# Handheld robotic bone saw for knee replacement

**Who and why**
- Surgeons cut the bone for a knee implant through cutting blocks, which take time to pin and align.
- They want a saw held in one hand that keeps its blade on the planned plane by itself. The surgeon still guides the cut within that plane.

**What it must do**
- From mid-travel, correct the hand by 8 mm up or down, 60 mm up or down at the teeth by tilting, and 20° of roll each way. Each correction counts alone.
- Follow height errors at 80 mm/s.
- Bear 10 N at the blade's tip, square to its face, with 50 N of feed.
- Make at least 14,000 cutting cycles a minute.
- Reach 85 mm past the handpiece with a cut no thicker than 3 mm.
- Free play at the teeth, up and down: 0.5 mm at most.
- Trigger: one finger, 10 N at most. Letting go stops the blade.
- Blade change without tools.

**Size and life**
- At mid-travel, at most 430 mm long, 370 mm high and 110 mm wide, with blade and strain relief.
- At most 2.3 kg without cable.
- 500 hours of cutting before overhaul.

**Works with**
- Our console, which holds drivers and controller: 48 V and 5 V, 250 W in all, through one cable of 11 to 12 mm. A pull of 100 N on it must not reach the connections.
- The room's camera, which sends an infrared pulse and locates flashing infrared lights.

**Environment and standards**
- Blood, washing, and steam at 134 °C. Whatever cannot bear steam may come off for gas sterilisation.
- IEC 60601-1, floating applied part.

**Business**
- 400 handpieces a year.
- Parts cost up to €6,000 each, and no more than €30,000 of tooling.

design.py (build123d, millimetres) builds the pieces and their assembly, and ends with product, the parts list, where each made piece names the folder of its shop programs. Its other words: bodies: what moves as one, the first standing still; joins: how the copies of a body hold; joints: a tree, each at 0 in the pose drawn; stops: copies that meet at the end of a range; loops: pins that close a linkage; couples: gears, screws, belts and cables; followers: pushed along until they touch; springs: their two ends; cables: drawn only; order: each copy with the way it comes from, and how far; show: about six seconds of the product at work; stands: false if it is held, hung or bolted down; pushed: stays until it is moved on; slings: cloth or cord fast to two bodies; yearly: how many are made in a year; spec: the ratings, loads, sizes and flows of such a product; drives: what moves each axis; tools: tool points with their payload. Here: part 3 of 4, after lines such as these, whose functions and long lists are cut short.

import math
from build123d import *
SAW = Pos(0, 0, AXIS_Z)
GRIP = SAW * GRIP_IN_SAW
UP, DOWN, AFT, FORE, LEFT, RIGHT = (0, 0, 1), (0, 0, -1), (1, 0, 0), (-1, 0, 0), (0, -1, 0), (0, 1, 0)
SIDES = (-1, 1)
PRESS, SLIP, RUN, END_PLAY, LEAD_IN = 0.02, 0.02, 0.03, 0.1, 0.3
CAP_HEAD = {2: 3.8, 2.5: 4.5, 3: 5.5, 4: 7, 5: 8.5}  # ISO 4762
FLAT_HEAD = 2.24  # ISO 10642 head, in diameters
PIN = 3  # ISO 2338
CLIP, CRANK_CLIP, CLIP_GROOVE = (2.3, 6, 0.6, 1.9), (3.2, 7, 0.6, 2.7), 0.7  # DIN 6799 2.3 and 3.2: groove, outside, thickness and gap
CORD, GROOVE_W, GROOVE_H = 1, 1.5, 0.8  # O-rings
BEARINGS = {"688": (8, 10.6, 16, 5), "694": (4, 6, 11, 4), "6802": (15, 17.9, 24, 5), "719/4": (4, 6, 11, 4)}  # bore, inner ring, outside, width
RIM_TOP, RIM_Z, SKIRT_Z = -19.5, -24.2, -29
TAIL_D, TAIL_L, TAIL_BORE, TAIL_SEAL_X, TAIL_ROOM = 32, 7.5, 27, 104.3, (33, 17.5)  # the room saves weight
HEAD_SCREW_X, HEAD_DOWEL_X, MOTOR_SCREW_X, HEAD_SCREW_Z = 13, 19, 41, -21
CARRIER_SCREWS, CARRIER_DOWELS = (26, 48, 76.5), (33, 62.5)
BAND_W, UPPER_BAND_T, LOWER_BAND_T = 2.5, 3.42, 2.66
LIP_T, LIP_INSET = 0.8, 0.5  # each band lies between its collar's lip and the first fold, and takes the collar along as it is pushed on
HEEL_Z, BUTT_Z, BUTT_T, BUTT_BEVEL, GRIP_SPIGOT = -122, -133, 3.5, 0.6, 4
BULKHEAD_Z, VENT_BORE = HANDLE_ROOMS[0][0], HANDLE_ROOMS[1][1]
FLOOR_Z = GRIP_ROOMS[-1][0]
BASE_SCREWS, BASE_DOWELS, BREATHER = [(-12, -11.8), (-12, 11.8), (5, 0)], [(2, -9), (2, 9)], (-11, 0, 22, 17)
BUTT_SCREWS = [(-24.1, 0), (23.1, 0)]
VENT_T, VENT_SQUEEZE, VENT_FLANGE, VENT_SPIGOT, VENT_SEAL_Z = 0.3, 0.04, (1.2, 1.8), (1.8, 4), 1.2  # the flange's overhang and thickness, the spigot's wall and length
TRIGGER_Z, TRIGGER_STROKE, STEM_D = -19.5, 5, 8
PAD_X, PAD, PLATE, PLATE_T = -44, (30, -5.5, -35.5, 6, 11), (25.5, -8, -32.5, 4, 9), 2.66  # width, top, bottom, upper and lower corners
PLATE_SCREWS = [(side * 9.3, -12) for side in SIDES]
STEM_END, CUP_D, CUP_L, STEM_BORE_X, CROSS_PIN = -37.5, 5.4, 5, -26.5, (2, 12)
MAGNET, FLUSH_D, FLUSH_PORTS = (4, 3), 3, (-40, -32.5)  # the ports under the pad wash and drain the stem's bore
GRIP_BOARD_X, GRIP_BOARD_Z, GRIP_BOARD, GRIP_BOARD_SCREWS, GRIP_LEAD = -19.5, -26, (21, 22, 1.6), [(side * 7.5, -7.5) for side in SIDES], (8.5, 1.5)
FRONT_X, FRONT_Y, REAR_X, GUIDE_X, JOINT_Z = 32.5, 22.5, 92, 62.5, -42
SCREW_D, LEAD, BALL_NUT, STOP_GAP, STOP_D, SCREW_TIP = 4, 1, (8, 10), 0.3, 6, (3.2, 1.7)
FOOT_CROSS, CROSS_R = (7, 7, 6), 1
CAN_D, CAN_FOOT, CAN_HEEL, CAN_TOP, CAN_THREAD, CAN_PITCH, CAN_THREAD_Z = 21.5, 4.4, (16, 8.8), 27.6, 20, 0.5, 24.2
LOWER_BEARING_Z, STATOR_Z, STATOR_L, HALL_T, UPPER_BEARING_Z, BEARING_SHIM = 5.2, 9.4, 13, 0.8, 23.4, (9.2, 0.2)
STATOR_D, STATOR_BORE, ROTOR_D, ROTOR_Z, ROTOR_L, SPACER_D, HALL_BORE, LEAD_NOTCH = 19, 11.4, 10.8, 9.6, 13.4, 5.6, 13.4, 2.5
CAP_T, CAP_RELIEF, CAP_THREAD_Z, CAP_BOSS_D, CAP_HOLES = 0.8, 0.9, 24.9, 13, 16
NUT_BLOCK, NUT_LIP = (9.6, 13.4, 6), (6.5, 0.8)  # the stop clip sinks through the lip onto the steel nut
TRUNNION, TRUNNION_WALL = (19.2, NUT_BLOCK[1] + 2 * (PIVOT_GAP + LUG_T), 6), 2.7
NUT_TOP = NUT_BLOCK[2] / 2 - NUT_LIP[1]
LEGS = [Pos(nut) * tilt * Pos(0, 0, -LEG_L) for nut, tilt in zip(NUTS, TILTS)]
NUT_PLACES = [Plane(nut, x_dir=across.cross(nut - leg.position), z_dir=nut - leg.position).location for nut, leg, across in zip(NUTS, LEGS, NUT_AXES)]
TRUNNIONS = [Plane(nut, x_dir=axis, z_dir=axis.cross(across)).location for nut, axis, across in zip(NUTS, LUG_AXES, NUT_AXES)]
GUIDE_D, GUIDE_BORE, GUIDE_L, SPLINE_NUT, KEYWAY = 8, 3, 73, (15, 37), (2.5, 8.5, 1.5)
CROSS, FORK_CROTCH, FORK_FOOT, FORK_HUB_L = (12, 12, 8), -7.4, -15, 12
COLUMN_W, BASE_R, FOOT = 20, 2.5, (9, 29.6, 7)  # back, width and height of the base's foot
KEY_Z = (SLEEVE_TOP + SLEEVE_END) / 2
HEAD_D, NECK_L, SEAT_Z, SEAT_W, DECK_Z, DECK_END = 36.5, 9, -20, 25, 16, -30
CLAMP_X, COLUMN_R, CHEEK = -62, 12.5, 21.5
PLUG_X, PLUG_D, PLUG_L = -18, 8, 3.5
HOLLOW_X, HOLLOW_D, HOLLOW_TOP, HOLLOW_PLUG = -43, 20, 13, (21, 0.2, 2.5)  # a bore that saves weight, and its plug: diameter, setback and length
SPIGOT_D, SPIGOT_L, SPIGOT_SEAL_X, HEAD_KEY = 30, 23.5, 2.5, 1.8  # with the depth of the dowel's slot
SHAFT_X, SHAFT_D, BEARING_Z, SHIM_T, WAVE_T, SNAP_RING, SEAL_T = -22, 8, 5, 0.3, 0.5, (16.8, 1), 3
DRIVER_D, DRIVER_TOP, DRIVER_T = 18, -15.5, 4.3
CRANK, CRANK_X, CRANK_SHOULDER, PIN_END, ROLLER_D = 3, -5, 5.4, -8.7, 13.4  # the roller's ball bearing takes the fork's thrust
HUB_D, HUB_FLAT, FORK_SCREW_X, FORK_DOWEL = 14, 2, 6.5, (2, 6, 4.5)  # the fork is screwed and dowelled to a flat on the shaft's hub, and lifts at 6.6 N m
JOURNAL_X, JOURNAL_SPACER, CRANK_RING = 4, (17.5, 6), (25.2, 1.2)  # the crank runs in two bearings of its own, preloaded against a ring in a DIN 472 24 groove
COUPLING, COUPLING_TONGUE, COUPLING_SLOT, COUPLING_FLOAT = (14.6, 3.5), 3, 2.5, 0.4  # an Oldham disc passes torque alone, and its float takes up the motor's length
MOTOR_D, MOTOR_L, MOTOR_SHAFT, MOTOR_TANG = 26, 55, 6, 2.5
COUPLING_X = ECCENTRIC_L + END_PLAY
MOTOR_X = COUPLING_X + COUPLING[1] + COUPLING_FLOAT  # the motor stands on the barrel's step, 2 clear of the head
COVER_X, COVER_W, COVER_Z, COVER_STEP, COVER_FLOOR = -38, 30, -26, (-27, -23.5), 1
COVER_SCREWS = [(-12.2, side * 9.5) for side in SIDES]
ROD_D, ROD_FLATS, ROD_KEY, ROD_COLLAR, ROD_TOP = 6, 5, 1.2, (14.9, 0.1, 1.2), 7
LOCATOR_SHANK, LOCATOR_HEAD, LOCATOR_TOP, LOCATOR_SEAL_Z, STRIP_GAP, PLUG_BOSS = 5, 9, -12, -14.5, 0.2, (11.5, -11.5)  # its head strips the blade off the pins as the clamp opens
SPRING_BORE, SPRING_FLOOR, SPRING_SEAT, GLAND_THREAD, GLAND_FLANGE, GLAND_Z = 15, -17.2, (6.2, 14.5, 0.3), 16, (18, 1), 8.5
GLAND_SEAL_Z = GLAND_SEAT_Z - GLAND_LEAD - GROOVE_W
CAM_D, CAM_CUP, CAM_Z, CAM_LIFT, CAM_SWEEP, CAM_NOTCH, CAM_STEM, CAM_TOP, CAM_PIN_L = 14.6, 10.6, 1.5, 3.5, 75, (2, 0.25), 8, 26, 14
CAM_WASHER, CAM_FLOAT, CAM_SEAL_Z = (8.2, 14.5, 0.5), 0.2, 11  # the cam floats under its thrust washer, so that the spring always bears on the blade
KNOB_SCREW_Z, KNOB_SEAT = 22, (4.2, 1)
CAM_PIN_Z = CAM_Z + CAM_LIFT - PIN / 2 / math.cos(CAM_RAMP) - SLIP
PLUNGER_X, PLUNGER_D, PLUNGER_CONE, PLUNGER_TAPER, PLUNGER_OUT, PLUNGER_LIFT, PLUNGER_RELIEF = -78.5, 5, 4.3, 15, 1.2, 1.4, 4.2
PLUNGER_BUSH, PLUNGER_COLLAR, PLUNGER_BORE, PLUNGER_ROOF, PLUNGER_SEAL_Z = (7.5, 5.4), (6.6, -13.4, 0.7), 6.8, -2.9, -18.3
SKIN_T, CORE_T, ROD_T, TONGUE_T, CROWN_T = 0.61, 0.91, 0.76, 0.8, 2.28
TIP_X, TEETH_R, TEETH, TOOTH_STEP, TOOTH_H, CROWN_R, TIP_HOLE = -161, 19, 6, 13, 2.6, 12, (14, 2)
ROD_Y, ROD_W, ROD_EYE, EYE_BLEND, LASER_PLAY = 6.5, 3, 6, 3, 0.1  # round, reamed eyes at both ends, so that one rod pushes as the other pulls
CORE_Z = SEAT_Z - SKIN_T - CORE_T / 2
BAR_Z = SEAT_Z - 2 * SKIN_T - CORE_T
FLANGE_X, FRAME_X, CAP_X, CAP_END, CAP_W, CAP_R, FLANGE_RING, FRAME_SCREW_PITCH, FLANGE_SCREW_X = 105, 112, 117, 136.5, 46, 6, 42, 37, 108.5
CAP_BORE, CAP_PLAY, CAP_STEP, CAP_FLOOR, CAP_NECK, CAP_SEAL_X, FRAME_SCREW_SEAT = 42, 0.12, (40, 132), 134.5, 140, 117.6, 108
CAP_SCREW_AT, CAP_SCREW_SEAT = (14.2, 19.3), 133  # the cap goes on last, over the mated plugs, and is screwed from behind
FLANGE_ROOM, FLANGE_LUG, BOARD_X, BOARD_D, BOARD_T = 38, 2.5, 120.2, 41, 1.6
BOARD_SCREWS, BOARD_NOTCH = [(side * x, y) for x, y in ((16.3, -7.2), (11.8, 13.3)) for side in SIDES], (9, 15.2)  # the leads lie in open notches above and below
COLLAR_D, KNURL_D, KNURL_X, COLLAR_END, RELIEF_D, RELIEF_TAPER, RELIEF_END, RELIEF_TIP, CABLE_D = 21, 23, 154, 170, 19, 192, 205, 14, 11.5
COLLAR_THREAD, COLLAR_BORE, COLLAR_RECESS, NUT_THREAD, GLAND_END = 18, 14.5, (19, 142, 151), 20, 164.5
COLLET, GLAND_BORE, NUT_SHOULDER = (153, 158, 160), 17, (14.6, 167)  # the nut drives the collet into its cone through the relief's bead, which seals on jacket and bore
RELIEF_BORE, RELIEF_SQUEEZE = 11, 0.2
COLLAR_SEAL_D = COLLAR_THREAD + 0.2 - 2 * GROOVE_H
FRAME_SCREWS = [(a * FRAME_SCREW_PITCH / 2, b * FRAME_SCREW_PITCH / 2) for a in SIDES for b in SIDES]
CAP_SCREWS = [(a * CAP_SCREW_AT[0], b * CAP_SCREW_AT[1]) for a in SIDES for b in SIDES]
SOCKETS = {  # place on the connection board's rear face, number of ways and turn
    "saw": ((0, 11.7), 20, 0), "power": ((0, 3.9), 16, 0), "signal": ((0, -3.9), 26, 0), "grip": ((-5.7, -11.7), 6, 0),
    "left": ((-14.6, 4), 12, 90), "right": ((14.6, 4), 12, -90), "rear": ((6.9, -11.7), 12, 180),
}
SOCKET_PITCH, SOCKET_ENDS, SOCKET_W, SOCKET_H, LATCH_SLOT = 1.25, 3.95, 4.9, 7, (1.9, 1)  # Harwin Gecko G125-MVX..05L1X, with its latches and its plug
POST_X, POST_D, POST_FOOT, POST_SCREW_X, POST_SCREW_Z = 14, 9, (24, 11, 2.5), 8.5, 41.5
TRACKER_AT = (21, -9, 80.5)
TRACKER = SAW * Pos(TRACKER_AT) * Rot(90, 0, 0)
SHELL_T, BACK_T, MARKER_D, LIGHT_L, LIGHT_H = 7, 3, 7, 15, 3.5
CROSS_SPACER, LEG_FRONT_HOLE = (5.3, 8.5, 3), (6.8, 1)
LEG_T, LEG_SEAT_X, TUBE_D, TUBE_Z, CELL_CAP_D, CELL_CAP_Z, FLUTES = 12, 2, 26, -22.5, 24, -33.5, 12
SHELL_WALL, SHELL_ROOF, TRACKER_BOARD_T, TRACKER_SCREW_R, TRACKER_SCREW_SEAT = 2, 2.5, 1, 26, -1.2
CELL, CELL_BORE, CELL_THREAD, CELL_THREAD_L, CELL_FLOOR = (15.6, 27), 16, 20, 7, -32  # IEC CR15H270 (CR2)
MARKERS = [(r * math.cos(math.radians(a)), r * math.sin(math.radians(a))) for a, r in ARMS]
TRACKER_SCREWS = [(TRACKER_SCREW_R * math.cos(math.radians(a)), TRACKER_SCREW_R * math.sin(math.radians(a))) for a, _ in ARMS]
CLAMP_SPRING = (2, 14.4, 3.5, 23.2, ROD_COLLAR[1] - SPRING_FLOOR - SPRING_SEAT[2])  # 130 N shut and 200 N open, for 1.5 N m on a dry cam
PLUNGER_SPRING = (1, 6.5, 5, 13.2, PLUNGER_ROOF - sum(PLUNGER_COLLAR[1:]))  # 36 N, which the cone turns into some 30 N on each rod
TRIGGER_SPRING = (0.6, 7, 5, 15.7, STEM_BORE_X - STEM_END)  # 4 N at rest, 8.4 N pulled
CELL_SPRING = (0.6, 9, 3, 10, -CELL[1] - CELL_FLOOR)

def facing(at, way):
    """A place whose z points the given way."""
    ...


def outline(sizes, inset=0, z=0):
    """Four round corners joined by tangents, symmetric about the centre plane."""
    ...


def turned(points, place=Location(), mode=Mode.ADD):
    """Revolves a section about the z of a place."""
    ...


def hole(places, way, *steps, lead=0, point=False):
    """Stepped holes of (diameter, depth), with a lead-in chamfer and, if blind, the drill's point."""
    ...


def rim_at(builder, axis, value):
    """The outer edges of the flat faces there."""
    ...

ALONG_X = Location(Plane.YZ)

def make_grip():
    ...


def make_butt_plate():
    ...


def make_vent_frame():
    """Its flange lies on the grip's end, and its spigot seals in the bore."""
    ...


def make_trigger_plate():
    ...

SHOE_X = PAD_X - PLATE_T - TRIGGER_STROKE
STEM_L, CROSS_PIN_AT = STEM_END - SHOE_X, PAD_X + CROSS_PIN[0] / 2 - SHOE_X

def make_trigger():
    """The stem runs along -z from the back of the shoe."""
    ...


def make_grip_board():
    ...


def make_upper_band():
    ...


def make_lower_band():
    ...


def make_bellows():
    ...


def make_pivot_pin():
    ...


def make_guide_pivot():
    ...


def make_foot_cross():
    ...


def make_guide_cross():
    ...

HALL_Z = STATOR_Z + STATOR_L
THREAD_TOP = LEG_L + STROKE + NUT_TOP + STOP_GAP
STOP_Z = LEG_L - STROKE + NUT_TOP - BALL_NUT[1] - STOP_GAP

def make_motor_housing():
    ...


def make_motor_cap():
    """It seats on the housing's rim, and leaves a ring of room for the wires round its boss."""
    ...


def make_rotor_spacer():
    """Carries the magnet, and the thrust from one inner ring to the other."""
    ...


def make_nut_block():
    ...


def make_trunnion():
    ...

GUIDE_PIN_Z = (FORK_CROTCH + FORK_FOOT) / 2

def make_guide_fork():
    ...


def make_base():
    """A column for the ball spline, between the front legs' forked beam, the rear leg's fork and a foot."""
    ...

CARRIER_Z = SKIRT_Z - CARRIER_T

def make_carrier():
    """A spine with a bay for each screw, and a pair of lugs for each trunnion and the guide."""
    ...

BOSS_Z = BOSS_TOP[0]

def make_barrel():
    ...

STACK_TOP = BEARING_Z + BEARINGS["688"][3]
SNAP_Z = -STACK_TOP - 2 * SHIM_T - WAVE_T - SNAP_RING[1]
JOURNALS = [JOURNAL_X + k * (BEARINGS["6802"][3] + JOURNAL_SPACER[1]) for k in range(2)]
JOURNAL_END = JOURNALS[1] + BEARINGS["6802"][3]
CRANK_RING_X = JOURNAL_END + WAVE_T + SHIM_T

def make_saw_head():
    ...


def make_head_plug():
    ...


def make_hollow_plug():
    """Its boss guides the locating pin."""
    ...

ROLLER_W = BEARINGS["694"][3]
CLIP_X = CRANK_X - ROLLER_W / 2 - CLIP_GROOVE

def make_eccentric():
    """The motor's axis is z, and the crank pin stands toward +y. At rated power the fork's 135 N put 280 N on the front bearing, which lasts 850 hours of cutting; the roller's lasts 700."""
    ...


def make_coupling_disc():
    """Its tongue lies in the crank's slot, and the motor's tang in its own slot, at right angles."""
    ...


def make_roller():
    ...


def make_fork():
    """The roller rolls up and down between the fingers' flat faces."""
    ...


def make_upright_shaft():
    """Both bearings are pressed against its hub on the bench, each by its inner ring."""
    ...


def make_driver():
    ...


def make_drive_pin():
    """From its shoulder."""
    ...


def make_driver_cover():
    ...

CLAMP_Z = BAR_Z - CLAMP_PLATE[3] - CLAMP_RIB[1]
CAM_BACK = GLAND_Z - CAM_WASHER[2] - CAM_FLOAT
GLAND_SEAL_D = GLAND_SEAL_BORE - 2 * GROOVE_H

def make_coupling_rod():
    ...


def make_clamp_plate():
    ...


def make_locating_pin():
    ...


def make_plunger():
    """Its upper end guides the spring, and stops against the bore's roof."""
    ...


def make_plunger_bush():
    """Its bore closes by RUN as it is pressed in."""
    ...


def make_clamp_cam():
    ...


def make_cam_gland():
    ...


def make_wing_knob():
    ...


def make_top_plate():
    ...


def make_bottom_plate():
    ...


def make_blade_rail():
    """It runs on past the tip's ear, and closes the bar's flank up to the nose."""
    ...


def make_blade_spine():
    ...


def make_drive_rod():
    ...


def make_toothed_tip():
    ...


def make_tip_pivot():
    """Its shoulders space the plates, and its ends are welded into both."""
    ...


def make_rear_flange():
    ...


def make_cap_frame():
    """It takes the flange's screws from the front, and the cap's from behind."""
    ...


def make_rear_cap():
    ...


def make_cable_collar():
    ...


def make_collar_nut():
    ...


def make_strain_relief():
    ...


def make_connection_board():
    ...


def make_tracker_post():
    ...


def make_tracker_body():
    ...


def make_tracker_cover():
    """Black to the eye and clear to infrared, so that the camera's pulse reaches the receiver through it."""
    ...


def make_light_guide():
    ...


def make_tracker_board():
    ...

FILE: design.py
CELL_SEAL_D = CELL_THREAD + 0.2 - 2 * GROOVE_H


def make_cell_cap():
    end = TUBE_Z + CELL_THREAD_L
    with BuildPart() as cap:
        turned([(0, CELL_CAP_Z), (CELL_CAP_D - 2, CELL_CAP_Z), (CELL_CAP_D, CELL_CAP_Z + 1), (CELL_CAP_D, TUBE_Z - 1), (CELL_CAP_D - 2, TUBE_Z), (CELL_SEAL_D, TUBE_Z), (CELL_SEAL_D, TUBE_Z + 2),
                (CELL_THREAD, TUBE_Z + 2), (CELL_THREAD, end - 0.7), (CELL_THREAD - 1.4, end), (CELL_BORE + 0.6, end), (CELL_BORE, end - 0.3), (CELL_BORE, CELL_FLOOR + 2),
                (CELL_SPRING[1], CELL_FLOOR + 2), (CELL_SPRING[1], CELL_FLOOR), (0, CELL_FLOOR)])
        with BuildSketch(Plane.XY.offset(CELL_CAP_Z)):
            with PolarLocations(CELL_CAP_D / 2 + 2.8, FLUTES):
                Circle(3.4)
        extrude(amount=TUBE_Z - CELL_CAP_Z, mode=Mode.SUBTRACT)
    return cap.part




def tube(bore, outside, length, z=0):
    with BuildPart() as piece:
        turned([(bore, z), (outside, z), (outside, z + length), (bore, z + length)])
    return piece.part


def coil(wire, outside, _coils, _free, fitted):
    return tube(outside - 2 * wire, outside, fitted)


def make_clamp_spring():
    return coil(*CLAMP_SPRING)


def make_plunger_spring():
    return coil(*PLUNGER_SPRING)


def make_trigger_spring():
    return coil(*TRIGGER_SPRING)


def make_cell_spring():
    return coil(*CELL_SPRING)


# Bought parts


def cap_screw(d, length):
    with BuildPart() as screw:
        turned([(0, -length), (d - 0.6, -length), (d, 0.3 - length), (d, 0), (CAP_HEAD[d], 0), (CAP_HEAD[d], d - 0.25), (CAP_HEAD[d] - 0.5, d), (0, d)])
        with BuildSketch(Plane.XY.offset(d)):
            RegularPolygon(0.4 * d, 6, major_radius=False)
        extrude(amount=-0.55 * d, mode=Mode.SUBTRACT)
    return screw.part


def flat_screw(d, length):
    with BuildPart() as screw:
        turned([(0, -length), (d - 0.5, -length), (d, 0.25 - length), (d, (1 - FLAT_HEAD) * d / 2), (FLAT_HEAD * d, 0), (0, 0)])
        with BuildSketch():
            RegularPolygon(0.32 * d, 6, major_radius=False)
        extrude(amount=-0.44 * d, mode=Mode.SUBTRACT)
    return screw.part


def set_screw(d, length):
    with BuildPart() as screw:
        turned([(0, -length), (0.77 * d, -length), (d, 0.12 * d - length), (d, 0), (0, 0)])
        with BuildSketch():
            RegularPolygon(d / 4, 6, major_radius=False)
        extrude(amount=-d / 2, mode=Mode.SUBTRACT)
    return screw.part


def tapping_screw(d, length):
    with BuildPart() as screw:
        turned([(0, -length), (0.4, -length), (d, 0.8 * d - length), (d, 0), (1.9 * d, 0), (1.9 * d, 1), (1.3 * d, 1.8), (0, 1.8)])
    return screw.part


def dowel(d, length):
    with BuildPart() as pin:
        turned([(0, 0), (0.8 * d, 0), (d, 0.1 * d), (d, length - 0.1 * d), (0.8 * d, length), (0, length)])
    return pin.part


def disc(d, height, z=0):
    with BuildPart() as piece:
        turned([(0, z), (d, z), (d, z + height), (0, z + height)])
    return piece.part


def ball_screw():
    """The shaft with its machined ends."""
    collar_z, (tip, tip_l) = UPPER_BEARING_Z + BEARINGS["719/4"][3], SCREW_TIP
    with BuildPart() as screw:
        turned([(0, LOWER_BEARING_Z), (SCREW_D - 2 * LEAD_IN, LOWER_BEARING_Z), (SCREW_D, LOWER_BEARING_Z + LEAD_IN), (SCREW_D, collar_z), (STOP_D, collar_z), (STOP_D, STOP_Z), (SCREW_D, STOP_Z),
                (SCREW_D, THREAD_TOP - 0.4), (tip, THREAD_TOP), (CLIP[0], THREAD_TOP), (CLIP[0], THREAD_TOP + CLIP_GROOVE), (tip, THREAD_TOP + CLIP_GROOVE), (tip, THREAD_TOP + tip_l), (0, THREAD_TOP + tip_l)])
    return screw.part


def spline_section(play=0):
    """A round with two ball tracks."""
    with BuildSketch() as section:
        Circle(GUIDE_D / 2 + play)
        with Locations(*[(side * GUIDE_D / 2, 0) for side in SIDES]):
            Circle(0.8 - play, mode=Mode.SUBTRACT)
    return section.sketch


def spline_shaft():
    with BuildPart() as shaft:
        extrude(Pos(0, 0, -GUIDE_L) * spline_section(), GUIDE_L + FORK_CROTCH)
        hole([(0, 0, -GUIDE_L)], UP, (GUIDE_BORE, GUIDE_L))
        hole([(0, -GUIDE_D / 2, GUIDE_PIN_Z)], RIGHT, (PIN, GUIDE_D))
    return shaft.part


def spline_nut():
    (d, length), (key_w, key_l, key_h) = SPLINE_NUT, KEYWAY
    with BuildPart() as nut:
        Cylinder(d / 2, length)
        extrude(spline_section(SLIP / 4), length, both=True, mode=Mode.SUBTRACT)
        with BuildSketch(Plane.XZ.offset(d / 2)):
            SlotOverall(key_l, key_w, rotation=90)
        extrude(amount=-key_h, mode=Mode.SUBTRACT)
    return nut.part


def inner_ring(name):
    bore, middle, _, width = BEARINGS[name]
    with BuildPart() as ring:
        turned([(bore, 0), (middle, 0), (middle, 0.25 * width), (middle - 0.6, 0.4 * width), (middle - 0.6, 0.6 * width), (middle, 0.75 * width), (middle, width), (bore, width)])
    return ring.part


def outer_ring(name):
    bore, middle, outside, width = BEARINGS[name]
    with BuildPart() as ring:
        race, balls = outside - (middle - bore), middle + 0.06
        turned([(race, 0), (outside, 0), (outside, width), (race, width), (race, width - 0.3), (balls, width - 0.3), (balls, 0.75 * width), (balls - 0.6, 0.6 * width), (balls - 0.6, 0.4 * width),
                (balls, 0.25 * width), (balls, 0.3), (race, 0.3)])
    return ring.part


def o_ring(bore):
    with BuildPart() as ring:
        Torus((bore + CORD) / 2, CORD / 2)
    return ring.part


def vent_seal():
    with BuildPart() as ring:
        path = outline(VENT_BORE, GROOVE_H - CORD / 2).outer_wire()
        with BuildSketch(Plane(path @ 0, z_dir=path % 0)):
            Circle(CORD / 2)
        sweep(path=path)
    return ring.part


def vent_film():
    with BuildPart() as film:
        extrude(outline(VENT_BORE, -VENT_FLANGE[0]), VENT_T, dir=DOWN)
    return film.part


def open_ring(bore, outside, thickness, gap):
    with BuildPart() as ring:
        turned([(bore, 0), (outside, 0), (outside, thickness), (bore, thickness)])
        Box(outside, gap, thickness, align=(Align.MIN, Align.CENTER, Align.MIN), mode=Mode.SUBTRACT)
    return ring.part


def block(length, width, height):
    with BuildPart() as piece:
        Box(length, width, height, align=(Align.CENTER, Align.CENTER, Align.MIN))
    return piece.part


def socket_block(ways):
    return block(ways * SOCKET_PITCH / 2 + SOCKET_ENDS, SOCKET_W, SOCKET_H)


def collet():
    """Drawn closed on the cable's jacket; it is slit from both ends."""
    start, cone_end, end = COLLET
    with BuildPart() as piece:
        turned([(RELIEF_BORE, start), (COLLAR_BORE, start), (GLAND_BORE, cone_end), (GLAND_BORE - 0.2, end), (RELIEF_BORE, end)])
        for turn, z, align in ((0, start, Align.MIN), (90, end, Align.MAX)):
            with Locations(Pos(0, 0, z) * Rot(0, 0, turn)):
                Box(GLAND_BORE, 0.6, end - start - 1.5, align=(Align.CENTER, Align.CENTER, align), mode=Mode.SUBTRACT)
    return piece.part


def marker():
    height = SHELL_T - TRACKER_BOARD_T
    with BuildPart() as lamp:
        Cylinder(MARKER_D / 2, height, align=(Align.CENTER, Align.CENTER, Align.MIN))
        fillet(rim_at(lamp, Axis.Z, height), 1)
    return lamp.part


def cell():
    d, length = CELL
    with BuildPart() as piece:
        turned([(0, -length), (d, -length), (d, -0.8), (6, -0.8), (6, 0), (0, 0)])
    return piece.part


def motor_stator():
    shaft, end = MOTOR_SHAFT + RUN, MOTOR_X + MOTOR_L
    with BuildPart() as stator:
        turned([(shaft, MOTOR_X), (MOTOR_D, MOTOR_X), (MOTOR_D, end), (0, end), (0, end - 2), (shaft, end - 2), (shaft, end - 8), (13, end - 8), (13, MOTOR_X + 4), (shaft, MOTOR_X + 4)])
    return stator.part

def motor_rotor():
    shaft, start, end = MOTOR_SHAFT, MOTOR_X - COUPLING_SLOT, MOTOR_X + MOTOR_L
    with BuildPart() as rotor:
        turned([(0, start), (shaft, start), (shaft, MOTOR_X + 4.05), (12, MOTOR_X + 4.05), (12, end - 8.05), (shaft, end - 8.05), (shaft, end - 3), (0, end - 3)])
        with Locations(*[(side * (MOTOR_TANG + shaft) / 2, 0, start) for side in SIDES]):
            Box(shaft, shaft, COUPLING_SLOT, align=(Align.CENTER, Align.CENTER, Align.MIN), mode=Mode.SUBTRACT)
    return rotor.part


if __name__ == "__main__":
    saw = lambda at, way=UP: SAW * facing(at, way)
    grip = lambda at, way=UP: GRIP * facing(at, way)
    legs, nuts, trunnions = ([SAW * place for place in places] for places in (LEGS, NUT_PLACES, TRUNNIONS))
    axial, guide, shaft, clamp = SAW * ALONG_X, SAW * Pos(GUIDE_X, 0, JOINT_Z), SAW * Pos(SHAFT_X, 0), SAW * Pos(CLAMP_X, 0)
    roller = axial * Pos(0, CRANK, CRANK_X)
    pad = GRIP * Location(Plane((PAD_X, 0, 0), x_dir=LEFT, z_dir=FORE))
    trigger = pad * Pos(0, TRIGGER_Z, PAD_X - SHOE_X)
    board = axial * Pos(0, 0, BOARD_X)
    socket = lambda name: board * Pos(*SOCKETS[name][0], BOARD_T) * Rot(0, 0, SOCKETS[name][2]) * socket_block(SOCKETS[name][1])
    ends = lambda place, axis, length: [place * facing(Vector(axis) * side * length / 2, Vector(axis) * side) for side in SIDES]
    pivots = [end for leg, nut, trunnion in zip(legs, nuts, trunnions) for joint in (
        (leg, AFT, FOOT_CROSS[0]), (leg, RIGHT, FOOT_CROSS[1]), (nut, RIGHT, NUT_BLOCK[1]), (trunnion, AFT, TRUNNION[0])) for end in ends(*joint)]
    housing, cap, spacer, foot, nut_block, trunnion = make_motor_housing(), make_motor_cap(), make_rotor_spacer(), make_foot_cross(), make_nut_block(), make_trunnion()
    pivot_pin, guide_pivot, drive_pin, rail, rod = make_pivot_pin(), make_guide_pivot(), make_drive_pin(), make_blade_rail(), make_drive_rod()
    plunger, locator = SAW * Pos(PLUNGER_X, 0), SAW * Pos(HOLLOW_X, 0)
    shaft_bearings, crank_bearings = [shaft * Pos(0, 0, z) for z in (BEARING_Z, -STACK_TOP)], [axial * Pos(0, 0, x) for x in JOURNALS]
    butt = GRIP * Pos(0, 0, BUTT_Z)
    assembly = Compound(children=[
        GRIP * make_grip(),  # Grip-1
        butt * make_butt_plate(),  # Butt plate-1
        *[grip((x, y, BUTT_Z - BUTT_T), DOWN) * flat_screw(2, 8) for x, y in BUTT_SCREWS],  # Butt screw
        butt * make_vent_frame(),  # Vent frame-1
        butt * Pos(0, 0, VENT_SEAL_Z + GROOVE_W / 2) * vent_seal(),  # Vent seal-1
        butt * Pos(0, 0, -VENT_FLANGE[1]) * vent_film(),  # Vent-1
        pad * make_trigger_plate(),  # Trigger plate-1
        *[pad * Pos(x, y, PLATE_T) * flat_screw(2, 6) for x, y in PLATE_SCREWS],  # Trigger plate screw
        trigger * make_trigger(),  # Trigger-1
        trigger * facing((-CROSS_PIN[1] / 2, 0, -CROSS_PIN_AT), AFT) * dowel(*CROSS_PIN),  # Trigger pin-1
        trigger * Pos(0, 0, -STEM_L - CUP_L) * disc(*MAGNET),  # Trigger magnet-1
        grip((STEM_END, 0, TRIGGER_Z), AFT) * make_trigger_spring(),  # Trigger spring-1
        GRIP * Location(Plane((GRIP_BOARD_X, 0, GRIP_BOARD_Z), x_dir=LEFT, z_dir=FORE)) * make_grip_board(),  # Grip board-1
        *[grip((GRIP_BOARD_X - GRIP_BOARD[2], y, GRIP_BOARD_Z + z), FORE) * cap_screw(2, 5) for y, z in GRIP_BOARD_SCREWS],  # Grip board screw
        SAW * make_base(),  # Base-1
        *[grip((x, y, BULKHEAD_Z), DOWN) * cap_screw(3, 20) for x, y in BASE_SCREWS],  # Base screw
        *[grip((x, y, FLOOR_Z - 4)) * dowel(PIN, 8) for x, y in BASE_DOWELS],  # Base dowel
        saw((GUIDE_X, 0, KEY_Z)) * spline_nut(),  # Guide nut-1
        saw((GUIDE_X, -COLUMN_W / 2, KEY_Z), LEFT) * set_screw(2.5, 4),  # Guide key-1
        guide * spline_shaft(),  # Guide shaft-1
        guide * make_guide_fork(),  # Guide fork-1
        guide * facing((0, -10, GUIDE_PIN_Z), RIGHT) * dowel(PIN, 20),  # Guide pin-1
        guide * make_guide_cross(),  # Guide cross-1
        *[place * guide_pivot for place in ends(guide, RIGHT, CROSS[1]) + ends(guide, AFT, CROSS[0])],  # Guide pivot
        *[leg * foot for leg in legs],  # Foot cross
        *[leg * housing for leg in legs],  # Motor housing
        *[leg * tube(STATOR_BORE, STATOR_D, STATOR_L, STATOR_Z) for leg in legs],  # Actuator stator
        *[leg * tube(HALL_BORE, STATOR_D - 0.1, HALL_T, HALL_Z) for leg in legs],  # Hall ring
        *[leg * tube(SPACER_D + RUN, ROTOR_D, ROTOR_L, ROTOR_Z) for leg in legs],  # Actuator rotor
        *[leg * spacer for leg in legs],  # Rotor spacer
        *[leg * Pos(0, 0, LOWER_BEARING_Z) * inner_ring("719/4") for leg in legs],  # Lower bearing inner
        *[leg * Pos(0, 0, LOWER_BEARING_Z) * outer_ring("719/4") for leg in legs],  # Lower bearing outer
        *[leg * Pos(0, 0, UPPER_BEARING_Z) * inner_ring("719/4") for leg in legs],  # Upper bearing inner
        *[leg * Pos(0, 0, UPPER_BEARING_Z) * outer_ring("719/4") for leg in legs],  # Upper bearing outer
        *[leg * tube(BEARING_SHIM[0], BEARINGS["719/4"][2] - 0.1, BEARING_SHIM[1], CAN_TOP - BEARING_SHIM[1]) for leg in legs],  # Bearing shim
        *[leg * cap for leg in legs],  # Motor cap
        *[leg * ball_screw() for leg in legs],  # Lead screw
        *[place * tube(SCREW_D + SLIP / 2, *BALL_NUT, NUT_TOP - BALL_NUT[1]) for place in nuts],  # Ball nut
        *[leg * Pos(0, 0, THREAD_TOP + 0.05) * open_ring(*CLIP) for leg in legs],  # Stop clip
        *[place * nut_block for place in nuts],  # Nut block
        *[place * trunnion for place in trunnions],  # Trunnion
        *[place * pivot_pin for place in pivots],  # Pivot pin
        SAW * make_carrier(),  # Carrier-1
        *[saw((x, 0, CARRIER_Z), DOWN) * cap_screw(3, 10) for x in CARRIER_SCREWS],  # Carrier screw
        *[saw((x, 0, CARRIER_Z)) * dowel(PIN, 8) for x in CARRIER_DOWELS],  # Carrier dowel
        SAW * make_bellows(),  # Bellows-1
        SAW * Pos(0, 0, RIM_Z - LIP_T - UPPER_BAND_T) * make_upper_band(),  # Upper band-1
        GRIP * make_lower_band(),  # Lower band-1
        SAW * make_barrel(),  # Barrel-1
        axial * motor_stator(),  # Saw motor stator-1
        axial * motor_rotor(),  # Saw motor rotor-1
        saw((MOTOR_SCREW_X, 0, -MOTOR_D / 2 - 8), DOWN) * set_screw(4, 8),  # Motor screw-1
        axial * Pos(0, 0, COUPLING_X) * make_coupling_disc(),  # Coupling disc-1
        axial * make_eccentric(),  # Eccentric-1
        *[place * inner_ring("6802") for place in crank_bearings],  # Crank bearing inner
        *[place * outer_ring("6802") for place in crank_bearings],  # Crank bearing outer
        axial * tube(BEARINGS["6802"][0] + END_PLAY, *JOURNAL_SPACER, JOURNALS[1] - JOURNAL_SPACER[1]),  # Crank spacer-1
        axial * tube(21.3, 23.8, WAVE_T, JOURNAL_END),  # Crank wave washer-1
        axial * tube(21, 23.8, SHIM_T, JOURNAL_END + WAVE_T),  # Crank shim-1
        axial * Pos(0, 0, CRANK_RING_X) * open_ring(20.5, *CRANK_RING, 4),  # Crank ring-1
        roller * Pos(0, 0, -ROLLER_W / 2) * inner_ring("694"),  # Roller bearing inner-1
        roller * Pos(0, 0, -ROLLER_W / 2) * outer_ring("694"),  # Roller bearing outer-1
        axial * Pos(0, CRANK, CLIP_X + 0.05) * Rot(0, 0, 90) * open_ring(*CRANK_CLIP),  # Crank clip-1
        roller * make_roller(),  # Roller-1
        SAW * make_saw_head(),  # Saw head-1
        axial * Pos(0, 0, SPIGOT_SEAL_X + GROOVE_W / 2) * o_ring(SPIGOT_D - 2 * GROOVE_H),  # Head seal-1
        saw((HEAD_SCREW_X, 0, HEAD_SCREW_Z), DOWN) * cap_screw(3, 10),  # Head screw-1
        saw((HEAD_DOWEL_X, 0, HEAD_KEY - 0.2 - SPIGOT_D / 2), DOWN) * dowel(2, 10),  # Head dowel-1
        saw((PLUG_X, 0, HEAD_D / 2 - PLUG_L)) * make_head_plug(),  # Head plug-1
        locator * make_hollow_plug(),  # Hollow plug-1
        plunger * make_plunger(),  # Plunger-1
        plunger * Pos(0, 0, PLUNGER_SEAL_Z + GROOVE_W / 2) * o_ring(PLUNGER_D - 2 * GROOVE_H),  # Plunger seal-1
        plunger * Pos(0, 0, sum(PLUNGER_COLLAR[1:])) * make_plunger_spring(),  # Plunger spring-1
        plunger * Pos(0, 0, SEAT_Z) * make_plunger_bush(),  # Plunger bush-1
        shaft * make_fork(),  # Fork-1
        *[shaft * facing((HUB_FLAT - FORK_DOWEL[1] / 2, side * FORK_DOWEL[2], 0), AFT) * dowel(*FORK_DOWEL[:2]) for side in SIDES],  # Fork dowel
        shaft * facing((FORK_SCREW_X, 0, 0), AFT) * cap_screw(4, 12),  # Fork screw-1
        shaft * make_upright_shaft(),  # Upright shaft-1
        *[place * inner_ring("688") for place in shaft_bearings],  # Shaft bearing inner
        *[place * outer_ring("688") for place in shaft_bearings],  # Shaft bearing outer
        *[shaft * Pos(0, 0, z) * tube(13, 15.9, SHIM_T) for z in (-STACK_TOP - SHIM_T, SNAP_Z + SNAP_RING[1])],  # Shim
        shaft * Pos(0, 0, -STACK_TOP - SHIM_T - WAVE_T) * tube(12.5, 15.9, WAVE_T),  # Wave washer-1
        shaft * Pos(0, 0, SNAP_Z) * open_ring(13.4, *SNAP_RING, 3),  # Snap ring-1
        shaft * Pos(0, 0, DRIVER_TOP + 0.3) * tube(SHAFT_D - 0.2, BEARINGS["688"][2] + 0.2, SEAL_T),  # Shaft seal-1
        shaft * Pos(0, 0, DRIVER_TOP) * make_driver(),  # Driver-1
        shaft * facing((0, 0, DRIVER_TOP - DRIVER_T), DOWN) * flat_screw(3, 8),  # Driver screw-1
        *[shaft * Pos(0, side * ROD_Y, DRIVER_TOP - DRIVER_T) * drive_pin for side in SIDES],  # Drive pin
        SAW * make_driver_cover(),  # Driver cover-1
        *[saw((x, y, COVER_Z), DOWN) * flat_screw(2.5, 10) for x, y in COVER_SCREWS],  # Cover screw
        clamp * make_coupling_rod(),  # Coupling rod-1
        clamp * facing((-CAM_PIN_L / 2, 0, CAM_PIN_Z), AFT) * dowel(PIN, CAM_PIN_L),  # Cam pin-1
        clamp * Pos(0, 0, SPRING_FLOOR - GROOVE_W / 2) * o_ring(ROD_D - RUN),  # Rod seal-1
        clamp * tube(*SPRING_SEAT, SPRING_FLOOR),  # Spring seat-1
        clamp * Pos(0, 0, SPRING_FLOOR + SPRING_SEAT[2]) * make_clamp_spring(),  # Clamp spring-1
        SAW * make_clamp_plate(),  # Clamp plate-1
        clamp * facing((0, 0, CLAMP_Z), DOWN) * flat_screw(3, 8),  # Clamp screw-1
        locator * make_locating_pin(),  # Locating pin-1
        locator * Pos(0, 0, LOCATOR_SEAL_Z + GROOVE_W / 2) * o_ring(LOCATOR_HEAD - 2 * GROOVE_H),  # Locator seal-1
        clamp * make_clamp_cam(),  # Clamp cam-1
        clamp * tube(*CAM_WASHER, CAM_BACK),  # Thrust washer-1
        clamp * Pos(0, 0, CAM_SEAL_Z + GROOVE_W / 2) * o_ring(CAM_STEM - 2 * GROOVE_H),  # Cam seal-1
        clamp * make_cam_gland(),  # Cam gland-1
        clamp * Pos(0, 0, GLAND_SEAL_Z + GROOVE_W / 2) * o_ring(GLAND_SEAL_D),  # Gland seal-1
        clamp * make_wing_knob(),  # Wing knob-1
        clamp * facing((0, CAM_STEM / 2 - KNOB_SEAT[1] + 6, KNOB_SCREW_Z), RIGHT) * set_screw(4, 6),  # Knob screw-1
        SAW * Pos(0, 0, SEAT_Z - SKIN_T) * make_top_plate(),  # Top plate-1
        SAW * Pos(0, 0, BAR_Z) * make_bottom_plate(),  # Bottom plate-1
        *[SAW * Pos(0, 0, CORE_Z) * Rot(turn, 0, 0) * Pos(0, 0, -CORE_T / 2) * rail for turn in (0, 180)],  # Blade rail
        SAW * Pos(0, 0, CORE_Z - CORE_T / 2) * make_blade_spine(),  # Blade spine-1
        *[SAW * Pos(0, side * ROD_Y, CORE_Z - ROD_T / 2) * rod for side in SIDES],  # Drive rod
        SAW * Pos(TIP_X, 0, CORE_Z) * make_toothed_tip(),  # Toothed tip-1
        SAW * Pos(TIP_X, 0, BAR_Z) * make_tip_pivot(),  # Tip pivot-1
        axial * make_rear_flange(),  # Rear flange-1
        axial * Pos(0, 0, TAIL_SEAL_X + GROOVE_W / 2) * o_ring(TAIL_D - 2 * GROOVE_H),  # Flange seal-1
        saw((FLANGE_SCREW_X, 0, TAIL_D / 2 - 1 + 8)) * set_screw(3, 8),  # Flange screw-1
        axial * make_cap_frame(),  # Cap frame-1
        *[axial * facing((x, y, FRAME_SCREW_SEAT), DOWN) * cap_screw(3, 8) for x, y in FRAME_SCREWS],  # Frame screw
        axial * make_rear_cap(),  # Rear cap-1
        axial * Pos(0, 0, CAP_SEAL_X + GROOVE_W / 2) * o_ring(CAP_BORE - 2 * GROOVE_H),  # Cap seal-1
        *[axial * Pos(x, y, CAP_SCREW_SEAT) * cap_screw(2.5, 20) for x, y in CAP_SCREWS],  # Cap screw
        board * make_connection_board(),  # Connection board-1
        *[board * Pos(x, y, BOARD_T) * cap_screw(2, 5) for x, y in BOARD_SCREWS],  # Board screw
        *[socket(name) for name in ("left", "right", "rear")],  # Actuator socket
        socket("grip"),  # Grip socket-1
        socket("saw"),  # Motor socket-1
        socket("power"),  # Power socket-1
        socket("signal"),  # Signal socket-1
        axial * make_cable_collar(),  # Cable collar-1
        axial * Pos(0, 0, CAP_NECK - GROOVE_W / 2) * o_ring(COLLAR_SEAL_D),  # Collar seal-1
        axial * collet(),  # Cable collet-1
        axial * make_collar_nut(),  # Collar nut-1
        axial * make_strain_relief(),  # Strain relief-1
        SAW * Pos(POST_X, 0, BOSS_Z) * make_tracker_post(),  # Tracker post-1
        *[saw((POST_X + side * POST_SCREW_X, 0, BOSS_Z)) * flat_screw(2.5, 8) for side in SIDES],  # Post screw
        TRACKER * make_tracker_body(),  # Tracker body-1
        saw((TRACKER_AT[0] + LEG_SEAT_X, 0, POST_SCREW_Z), AFT) * tube(*CROSS_SPACER),  # Cross spacer-1
        saw((TRACKER_AT[0] + LEG_SEAT_X + CROSS_SPACER[2], 0, POST_SCREW_Z), AFT) * cap_screw(5, 16),  # Cross screw-1
        TRACKER * make_tracker_board(),  # Tracker board-1
        *[TRACKER * Pos(x, y, TRACKER_BOARD_T) * marker() for x, y in MARKERS],  # Marker
        TRACKER * make_light_guide(),  # Light guide-1
        TRACKER * make_tracker_cover(),  # Tracker cover-1
        *[TRACKER * facing((x, y, TRACKER_SCREW_SEAT), DOWN) * tapping_screw(2.2, 6.5) for x, y in TRACKER_SCREWS],  # Tracker screw
        TRACKER * cell(),  # Cell-1
        TRACKER * Pos(0, 0, CELL_FLOOR) * make_cell_spring(),  # Cell spring-1
        TRACKER * make_cell_cap(),  # Cell cap-1
        TRACKER * Pos(0, 0, TUBE_Z + 1) * o_ring(CELL_SEAL_D),  # Cell seal-1
    ])

# Product

STAINLESS, SURGICAL, CUTLERY, WELDABLE, STRIP = "stainless steel 303", "stainless steel 316", "stainless steel 420", "stainless steel 304", "stainless spring steel 301"
ALUMINIUM, HARD_ALUMINIUM, BRONZE = "aluminium 6061-T6", "aluminium 7075-T6", "phosphor bronze"
STEEL_LOOK, BLACK, BRIGHT = "stainless steel", "black anodised", "aluminium"
LEG_NAMES = ("left", "right", "rear")
spot = lambda place, *at: [round(v, 4) for v in (place * Pos(*at or (0, 0, 0))).position]
way = lambda place, direction: [round(v, 6) for v in (place * Pos(direction)).position - place.position]
copies = lambda name, *numbers: [f"{name}-{n}" for n in numbers]
each = lambda *names, n=1: [f"{name}-{n}" for name in names]
thread = lambda male, d, pitch, start, end, x=0: {"male": male, "d": d, "pitch": pitch, "from": [x, 0, start], "to": [x, 0, end]}
put = lambda names, direction, travel, **more: {"put": [names] if isinstance(names, str) else names, "from": list(direction), "travel": travel, **more}
hinge = lambda name, on, moves, at, axis, **more: {"name": name, "type": "hinge", "on": on, "moves": moves, "at": at, "axis": list(axis), **more}
seal = lambda size: {"bought": f"O-ring {size} FKM", "material": "rubber FKM", "finish": "black rubber"}
shim = lambda size: {"bought": f"shim ring {size}", "material": WELDABLE, "finish": STEEL_LOOK}
steel = lambda name, grams: {"bought": name, "material": CUTLERY, "finish": STEEL_LOOK, "grams": grams}
plug = lambda ways, more="": {"bought": f"Harwin Gecko latched header G125-MVX{ways:02}05L1X with keyed plug, 2 A on all ways, 150 C{more}", "material": "PPS-GF40", "finish": "black plastic"}
springy = lambda name: {"bought": name, "material": STRIP, "finish": STEEL_LOOK, "flexible": True}
sleeve = lambda size: {"bought": f"stainless spacer sleeve {size}", "material": WELDABLE, "finish": STEEL_LOOK}


def made(name, material, finish, **more):
    return {name: {"folder": name.lower().replace(" ", "_"), "material": material, "finish": finish, **more}}


ACTUATOR_KIT = "potted frameless brushless motor kit 19 x 13 with thermistor, 48 V 8 W, 12 mNm rated, 32 mNm peak"
SAW_MOTOR = "sealed brushless motor 26 x 55 with Hall sensors and a tanged shaft, 48 V 200 W, 16000 rpm"
BALL_SCREW = "preloaded stainless ball screw 4 x 1 with machined ends, nut 8 x 10"
BALL_SPLINE = "preloaded stainless ball spline 8, hollow and cross-drilled shaft, nut 15 x 37"
THRUST_BEARING = "stainless angular contact ball bearing 719/4 2RS, 4 x 11 x 4"
ROLLER_BEARING = "stainless deep groove ball bearing 694 ZZ, 4 x 11 x 4"
PIECES = {
    **made("Grip", ALUMINIUM, BLACK), **made("Butt plate", STAINLESS, STEEL_LOOK), **made("Trigger plate", WELDABLE, STEEL_LOOK), **made("Trigger", STAINLESS, STEEL_LOOK),
    **made("Trigger spring", WELDABLE, STEEL_LOOK), **made("Grip board", "FR4", "green plastic"),
    **made("Base", ALUMINIUM, BRIGHT), **made("Guide fork", HARD_ALUMINIUM, BRIGHT), **made("Guide cross", BRONZE, "bronze"), **made("Foot cross", BRONZE, "bronze"),
    **made("Guide pivot", CUTLERY, STEEL_LOOK), **made("Pivot pin", CUTLERY, STEEL_LOOK),
    **made("Motor housing", HARD_ALUMINIUM, BRIGHT, threads=[thread(False, CAN_THREAD, CAN_PITCH, CAN_TOP, CAN_THREAD_Z)]),
    **made("Motor cap", HARD_ALUMINIUM, BRIGHT, threads=[thread(True, CAN_THREAD, CAN_PITCH, CAN_TOP - CAP_RELIEF, CAP_THREAD_Z)]), **made("Rotor spacer", STAINLESS, STEEL_LOOK),
    **made("Nut block", BRONZE, "bronze"), **made("Trunnion", BRONZE, "bronze"), **made("Carrier", HARD_ALUMINIUM, BRIGHT),
    **made("Bellows", "silicone", "black rubber"), **made("Upper band", WELDABLE, STEEL_LOOK), **made("Lower band", WELDABLE, STEEL_LOOK), **made("Barrel", ALUMINIUM, BLACK),
    **made("Eccentric", STAINLESS, STEEL_LOOK), **made("Roller", CUTLERY, STEEL_LOOK), **made("Fork", CUTLERY, STEEL_LOOK), **made("Upright shaft", CUTLERY, STEEL_LOOK),
    **made("Saw head", SURGICAL, STEEL_LOOK, threads=[thread(False, GLAND_THREAD, 1, GLAND_SEAL_Z, GLAND_Z - 1.5, CLAMP_X)]),
    **made("Head plug", STAINLESS, STEEL_LOOK), **made("Hollow plug", STAINLESS, STEEL_LOOK), **made("Driver", SURGICAL, STEEL_LOOK), **made("Drive pin", CUTLERY, STEEL_LOOK),
    **made("Driver cover", STAINLESS, STEEL_LOOK), **made("Plunger", CUTLERY, STEEL_LOOK), **made("Plunger spring", WELDABLE, STEEL_LOOK), **made("Plunger bush", STAINLESS, STEEL_LOOK),
    **made("Coupling rod", CUTLERY, STEEL_LOOK), **made("Clamp spring", WELDABLE, STEEL_LOOK), **made("Clamp plate", SURGICAL, STEEL_LOOK), **made("Locating pin", CUTLERY, STEEL_LOOK),
    **made("Clamp cam", CUTLERY, STEEL_LOOK), **made("Cam gland", STAINLESS, STEEL_LOOK, threads=[thread(True, GLAND_THREAD, 1, GLAND_SEAL_Z, GLAND_Z)]),
    **made("Wing knob", STAINLESS, STEEL_LOOK),
    **made("Top plate", STRIP, STEEL_LOOK), **made("Bottom plate", STRIP, STEEL_LOOK), **made("Blade rail", STRIP, STEEL_LOOK), **made("Blade spine", STRIP, STEEL_LOOK),
    **made("Drive rod", STRIP, STEEL_LOOK), **made("Toothed tip", CUTLERY, STEEL_LOOK), **made("Tip pivot", STRIP, STEEL_LOOK),
    **made("Rear flange", ALUMINIUM, BLACK), **made("Rear cap", ALUMINIUM, BRIGHT, threads=[thread(False, COLLAR_THREAD, 1, CAP_NECK - GROOVE_W, CAP_FLOOR)]), **made("Connection board", "FR4", "green plastic"),
    **made("Cable collar", ALUMINIUM, BRIGHT, threads=[thread(True, COLLAR_THREAD, 1, CAP_NECK - GROOVE_W, CAP_FLOOR), thread(True, NUT_THREAD, 1, KNURL_X + 1.5, GLAND_END)]),
    **made("Collar nut", ALUMINIUM, BRIGHT, threads=[thread(False, NUT_THREAD, 1, KNURL_X, GLAND_END + 0.7)]),
    **made("Strain relief", "silicone", "black rubber"), **made("Tracker post", CUTLERY, STEEL_LOOK),
    **made("Tracker body", ALUMINIUM, "nickel", threads=[thread(False, CELL_THREAD, 1, TUBE_Z + 2, TUBE_Z + CELL_THREAD_L + 1.5)]), **made("Tracker board", "FR4", "green plastic"),
    # The tracker comes off before the handpiece is steamed; it is bonded shut, and is washed and sterilised by gas
    **made("Light guide", "resin", "#35e060 plastic"), **made("Tracker cover", "PC", "#242426 plastic"), **made("Cell spring", WELDABLE, STEEL_LOOK),
    **made("Cell cap", ALUMINIUM, "nickel", threads=[thread(True, CELL_THREAD, 1, TUBE_Z + 2, TUBE_Z + CELL_THREAD_L)]),
    **made("Vent frame", ALUMINIUM, BRIGHT), **made("Coupling disc", BRONZE, "bronze"), **made("Cap frame", ALUMINIUM, BRIGHT),
    **{name: {"bought": size, "finish": STEEL_LOOK} for name, size in {
        "Butt screw": "ISO10642 M2x8", "Trigger plate screw": "ISO10642 M2x6", "Grip board screw": "ISO4762 M2x5", "Base screw": "ISO4762 M3x20", "Carrier screw": "ISO4762 M3x10",
        "Motor screw": "ISO4026 M4x8", "Head screw": "ISO4762 M3x10", "Fork screw": "ISO4762 M4x12", "Driver screw": "ISO10642 M3x8",
        "Cover screw": "ISO10642 M2.5x10", "Clamp screw": "ISO10642 M3x8", "Flange screw": "ISO4026 M3x8", "Frame screw": "ISO4762 M3x8", "Cap screw": "ISO4762 M2.5x20", "Board screw": "ISO4762 M2x5",
        "Post screw": "ISO10642 M2.5x8", "Cross screw": "ISO4762 M5x16", "Tracker screw": "TAPPING 2.2x6.5", "Knob screw": "ISO4026 M4x6", "Guide key": "ISO4026 M2.5x4",
        "Trigger pin": "ISO2338 2x12", "Base dowel": "ISO2338 3x8", "Guide pin": "ISO2338 3x20", "Carrier dowel": "ISO2338 3x8", "Head dowel": "ISO2338 2x10", "Fork dowel": "ISO2338 2x6",
        "Stop clip": "DIN6799 2.3", "Crank clip": "DIN6799 3.2",
        # These bearings are shielded and stainless
        "Shaft bearing inner": "BEARING 688", "Shaft bearing outer": "BEARING 688", "Crank bearing inner": "BEARING 6802", "Crank bearing outer": "BEARING 6802"}.items()},
    **{f"{end} bearing {ring}": steel(THRUST_BEARING, grams) for end in ("Lower", "Upper") for ring, grams in (("inner", 0.5), ("outer", 1.2))},
    "Lead screw": steel(BALL_SCREW, 6), "Ball nut": steel(BALL_SCREW, 2.7), "Guide shaft": steel(BALL_SPLINE, 21), "Guide nut": steel(BALL_SPLINE, 26.5),
    "Roller bearing inner": steel(ROLLER_BEARING, 0.5), "Roller bearing outer": steel(ROLLER_BEARING, 1.2), "Cam pin": steel("hardened dowel pin ISO 8734 type C 3x14", 0.8),
    "Trigger magnet": {"bought": "samarium-cobalt disc magnet 4 x 3", "finish": "nickel", "grams": 0.3},
    "Vent seal": seal("38x1"), "Head seal": seal("28x1"), "Flange seal": seal("30x1"), "Cap seal": seal("40x1"), "Collar seal": seal("16x1"), "Cell seal": seal("18x1"),
    "Rod seal": seal("6x1"), "Cam seal": seal("6x1"), "Gland seal": seal("14x1"), "Locator seal": seal("7x1"), "Plunger seal": seal("3x1"),
    "Shaft seal": {"bought": "rotary shaft seal 8x16x3, FKM with a PTFE lip", "material": "rubber FKM", "finish": "black rubber"},
    "Shim": shim("13x15.9x0.3"), "Crank shim": shim("21x23.8x0.3"), "Spring seat": shim("6.2x14.5x0.3"), "Bearing shim": shim("9.2x10.9x0.2, picked for 25 N of preload"),
    "Cross spacer": sleeve("5.3x8.5x3"), "Crank spacer": sleeve("15.1x17.5x6"),
    "Thrust washer": {"bought": "PTFE thrust washer 8.2x14.5x0.5", "material": "PTFE", "finish": "white plastic"},
    "Wave washer": springy("bearing preload wave washer 12.5x15.9, 1.3 high when free"), "Crank wave washer": springy("bearing preload wave washer 21.3x23.8, 1.5 high when free"),
    "Snap ring": springy("retaining ring DIN 472 16x1"), "Crank ring": springy("retaining ring with inverted lugs JV 24x1.2"),
    "Cable collet": {"bought": "slit cable collet for 11 to 12 mm", "material": "PPSU", "finish": "white plastic"},
    "Vent": {"bought": "die-cut, self-adhesive ePTFE vent film on a polyester carrier, 10 L/min a cm2 at 7 kPa", "material": "PET", "finish": "white plastic"},
    "Actuator stator": {"bought": ACTUATOR_KIT, "finish": "copper", "grams": 17}, "Actuator rotor": {"bought": ACTUATOR_KIT, "finish": "nickel", "grams": 6.5},
    "Hall ring": {"bought": "potted sine and cosine Hall encoder ring 18.9 x 13.4 x 0.8, 5 V", "material": "FR4", "finish": "green plastic", "grams": 0.3},
    "Saw motor stator": {"bought": SAW_MOTOR, "finish": STEEL_LOOK, "grams": 130}, "Saw motor rotor": {"bought": SAW_MOTOR, "finish": STEEL_LOOK, "grams": 38},

    "Actuator socket": plug(12, ", coded by a blanked way"), "Grip socket": plug(6), "Motor socket": plug(20), "Power socket": plug(16), "Signal socket": plug(26),
    "Marker": {"bought": "infrared LED 850 nm 0.01 W mean, with 7 mm diffuser", "material": "PC", "finish": "#c3d2a0 plastic"},
    "Cell": {"bought": "CR2 primary lithium cell 3 V", "finish": STEEL_LOOK, "grams": 11},
}

BODIES = {
    "grip": ["Grip-1"],
    "trigger": each("Trigger", "Trigger pin", "Trigger magnet"),
    "guide": [*each("Guide shaft", "Guide fork", "Guide pin"), *copies("Guide pivot", 1, 2)],
    "cross": ["Guide cross-1"],
    "saw": [*each("Barrel", "Carrier", "Upper band", "Saw motor stator", "Motor screw", "Saw head", "Head seal", "Head screw", "Head dowel", "Head plug", "Hollow plug", "Wave washer", "Snap ring", "Shaft seal",
                  "Crank wave washer", "Crank shim", "Crank ring", "Cap frame", "Power socket", "Signal socket",
                  "Driver cover", "Plunger spring", "Plunger bush", "Rod seal", "Spring seat", "Clamp spring", "Cam gland", "Gland seal",
                  "Rear flange", "Flange seal", "Flange screw", "Rear cap", "Cap seal", "Connection board", "Grip socket", "Motor socket", "Cable collar", "Collar seal", "Cable collet",
                  "Collar nut", "Strain relief", "Tracker post", "Tracker body", "Cross spacer", "Cross screw", "Tracker board", "Light guide", "Tracker cover", "Cell", "Cell spring", "Cell cap", "Cell seal"),
            *copies("Guide pivot", 3, 4),
            *[f"{name}-{n + 1}" for name, count in {"Carrier screw": 3, "Carrier dowel": 2, "Shaft bearing outer": 2, "Crank bearing outer": 2, "Shim": 2, "Cover screw": 2, "Frame screw": 4, "Cap screw": 4,
                                                    "Board screw": 4, "Actuator socket": 3, "Post screw": 2, "Marker": 4, "Tracker screw": 4}.items() for n in range(count)]],
    "saw rotor": [*each("Saw motor rotor", "Coupling disc", "Eccentric", "Crank spacer", "Roller bearing inner", "Crank clip"), *copies("Crank bearing inner", 1, 2)],
    "roller": each("Roller", "Roller bearing outer"),
    "rocker": [*each("Upright shaft", "Fork", "Fork screw", "Driver", "Driver screw"), *copies("Fork dowel", 1, 2), *copies("Shaft bearing inner", 1, 2), *copies("Drive pin", 1, 2)],
    "left rod": ["Drive rod-1"], "right rod": ["Drive rod-2"], "tip": ["Toothed tip-1"],
    "knob": each("Wing knob", "Clamp cam", "Knob screw", "Thrust washer", "Cam seal"),
    "clamp": [*each("Coupling rod", "Cam pin", "Clamp plate", "Clamp screw", "Locating pin", "Locator seal", "Top plate", "Bottom plate", "Blade spine", "Tip pivot"), *copies("Blade rail", 1, 2)],
    "plunger": each("Plunger", "Plunger seal"),
}
GUIDE_AT = spot(SAW, GUIDE_X, 0, JOINT_Z)
JOINTS = [
    {"name": "elevation", "type": "slide", "on": "grip", "moves": "guide", "at": GUIDE_AT, "axis": list(UP)},
    hinge("pitch", "guide", "cross", GUIDE_AT, RIGHT),
    hinge("roll", "cross", "saw", GUIDE_AT, AFT),
    hinge("saw motor", "saw", "saw rotor", spot(SAW, MOTOR_X, 0, 0), AFT),
    hinge("roller", "saw rotor", "roller", spot(SAW, CRANK_X, 0, CRANK), AFT),
    hinge("rocker", "saw", "rocker", spot(SAW, SHAFT_X, 0, 0), UP),
    {"name": "trigger", "type": "slide", "on": "grip", "moves": "trigger", "at": spot(GRIP, PAD_X, 0, TRIGGER_Z), "axis": way(GRIP, AFT), "range": [0, TRIGGER_STROKE]},
    hinge("knob", "saw", "knob", spot(SAW, CLAMP_X, 0, DECK_Z), UP, holds_by=["Cam pin-1", "Clamp cam-1"]),  # the knob first rises by its float, so the clamp opens that much less
    {"name": "clamp", "type": "slide", "on": "saw", "moves": "clamp", "at": spot(SAW, CLAMP_X, 0, SEAT_Z), "axis": list(DOWN), "range": [0, CAM_LIFT]},
    hinge("tip", "clamp", "tip", spot(SAW, TIP_X, 0, CORE_Z), UP),
    *[hinge(f"{name} rod", "tip", f"{name} rod", spot(SAW, TIP_X, side * ROD_Y, CORE_Z), UP) for name, side in zip(LEG_NAMES, SIDES)],
    {"name": "plunger", "type": "slide", "on": "saw", "moves": "plunger", "at": spot(SAW, PLUNGER_X, 0, SEAT_Z), "axis": list(UP), "range": [0, PLUNGER_LIFT]},
]
LOOPS = [
    # The rods' eyes slide off their pins as the clamp opens
    *[{"between": [f"{name} rod", "rocker"], "type": "slot", "at": spot(SAW, SHAFT_X, side * ROD_Y, CORE_Z), "axis": list(AFT), "along": list(UP)} for name, side in zip(LEG_NAMES, SIDES)],
]
COUPLES, DRIVES = [], [{"joint": "saw motor", "by": ["Saw motor stator-1", "Saw motor rotor-1"], "rated": 0.12, "peak": 0.16, "speed": 96000, "brake": False}]  # peak at the console's limit of 6 A
# Every screw and threaded ring but the tracker's cross screw and the cell cap is set with threadlocker; on the flange screw, which enters behind the O-ring, it also seals the thread.
# The pivots, the crank and the blade clamp's sealed room are packed with PFPE grease, which bears steam.
JOINS = [
    ["Vent-1", "Vent frame-1", "glue"], ["Trigger pin-1", "Trigger-1", "press"], ["Trigger magnet-1", "Trigger-1", "glue"],
    ["Guide nut-1", "Base-1", "glue"], ["Guide fork-1", "Guide shaft-1", "press"], ["Guide pin-1", "Guide fork-1", "press"],
    *[[f"{a}-{n}", f"{b}-1", "press"] for n in (1, 2) for a, b in (("Base dowel", "Base"), ("Carrier dowel", "Barrel"), ("Shaft bearing inner", "Upright shaft"), ("Drive pin", "Driver"),
                                                                 ("Crank bearing inner", "Eccentric"), ("Fork dowel", "Fork"))],
    ["Upper band-1", "Bellows-1", "press"], ["Bellows-1", "Barrel-1", "press"], ["Lower band-1", "Bellows-1", "press"], ["Bellows-1", "Grip-1", "press"],
    ["Roller-1", "Roller bearing outer-1", "press"], ["Roller bearing inner-1", "Eccentric-1", "press"], ["Head dowel-1", "Barrel-1", "press"],
    *[[name, "Saw head-1", "press"] for name in each("Head plug", "Hollow plug", "Shaft seal", "Plunger bush")],
    ["Cam pin-1", "Coupling rod-1", "press"], ["Locating pin-1", "Clamp plate-1", "press"],
    *[[core, skin, "weld"] for core in ("Blade rail-1", "Blade rail-2", "Blade spine-1", "Tip pivot-1") for skin in ("Top plate-1", "Bottom plate-1")],  # laser seams, dressed flush
    *[[name, "Connection board-1", "solder"] for name in (*copies("Actuator socket", 1, 2, 3), *each("Grip socket", "Motor socket", "Power socket", "Signal socket"))],
    *[[name, "Tracker board-1", "solder"] for name in copies("Marker", 1, 2, 3, 4)],
    *[[name, "Tracker cover-1", "glue"] for name in (*copies("Marker", 1, 2, 3, 4), "Light guide-1", "Tracker body-1")],  # a bead of epoxy all round each
    *[[name, "Tracker body-1", "glue"] for name in (*copies("Tracker screw", 1, 2, 3, 4), "Light guide-1")],
    ["Flange screw-1", "Rear flange-1", "glue"], *[[f"Guide pivot-{n}", lug, "press"] for n, lug in enumerate(each("Guide fork", "Guide fork", "Carrier", "Carrier"), 1)],
]
STROKES, ACTUATOR_STEPS, FOOT_STEPS, LUG_STEPS = [f"{name} actuator.slide" for name in LEG_NAMES], [], [], []
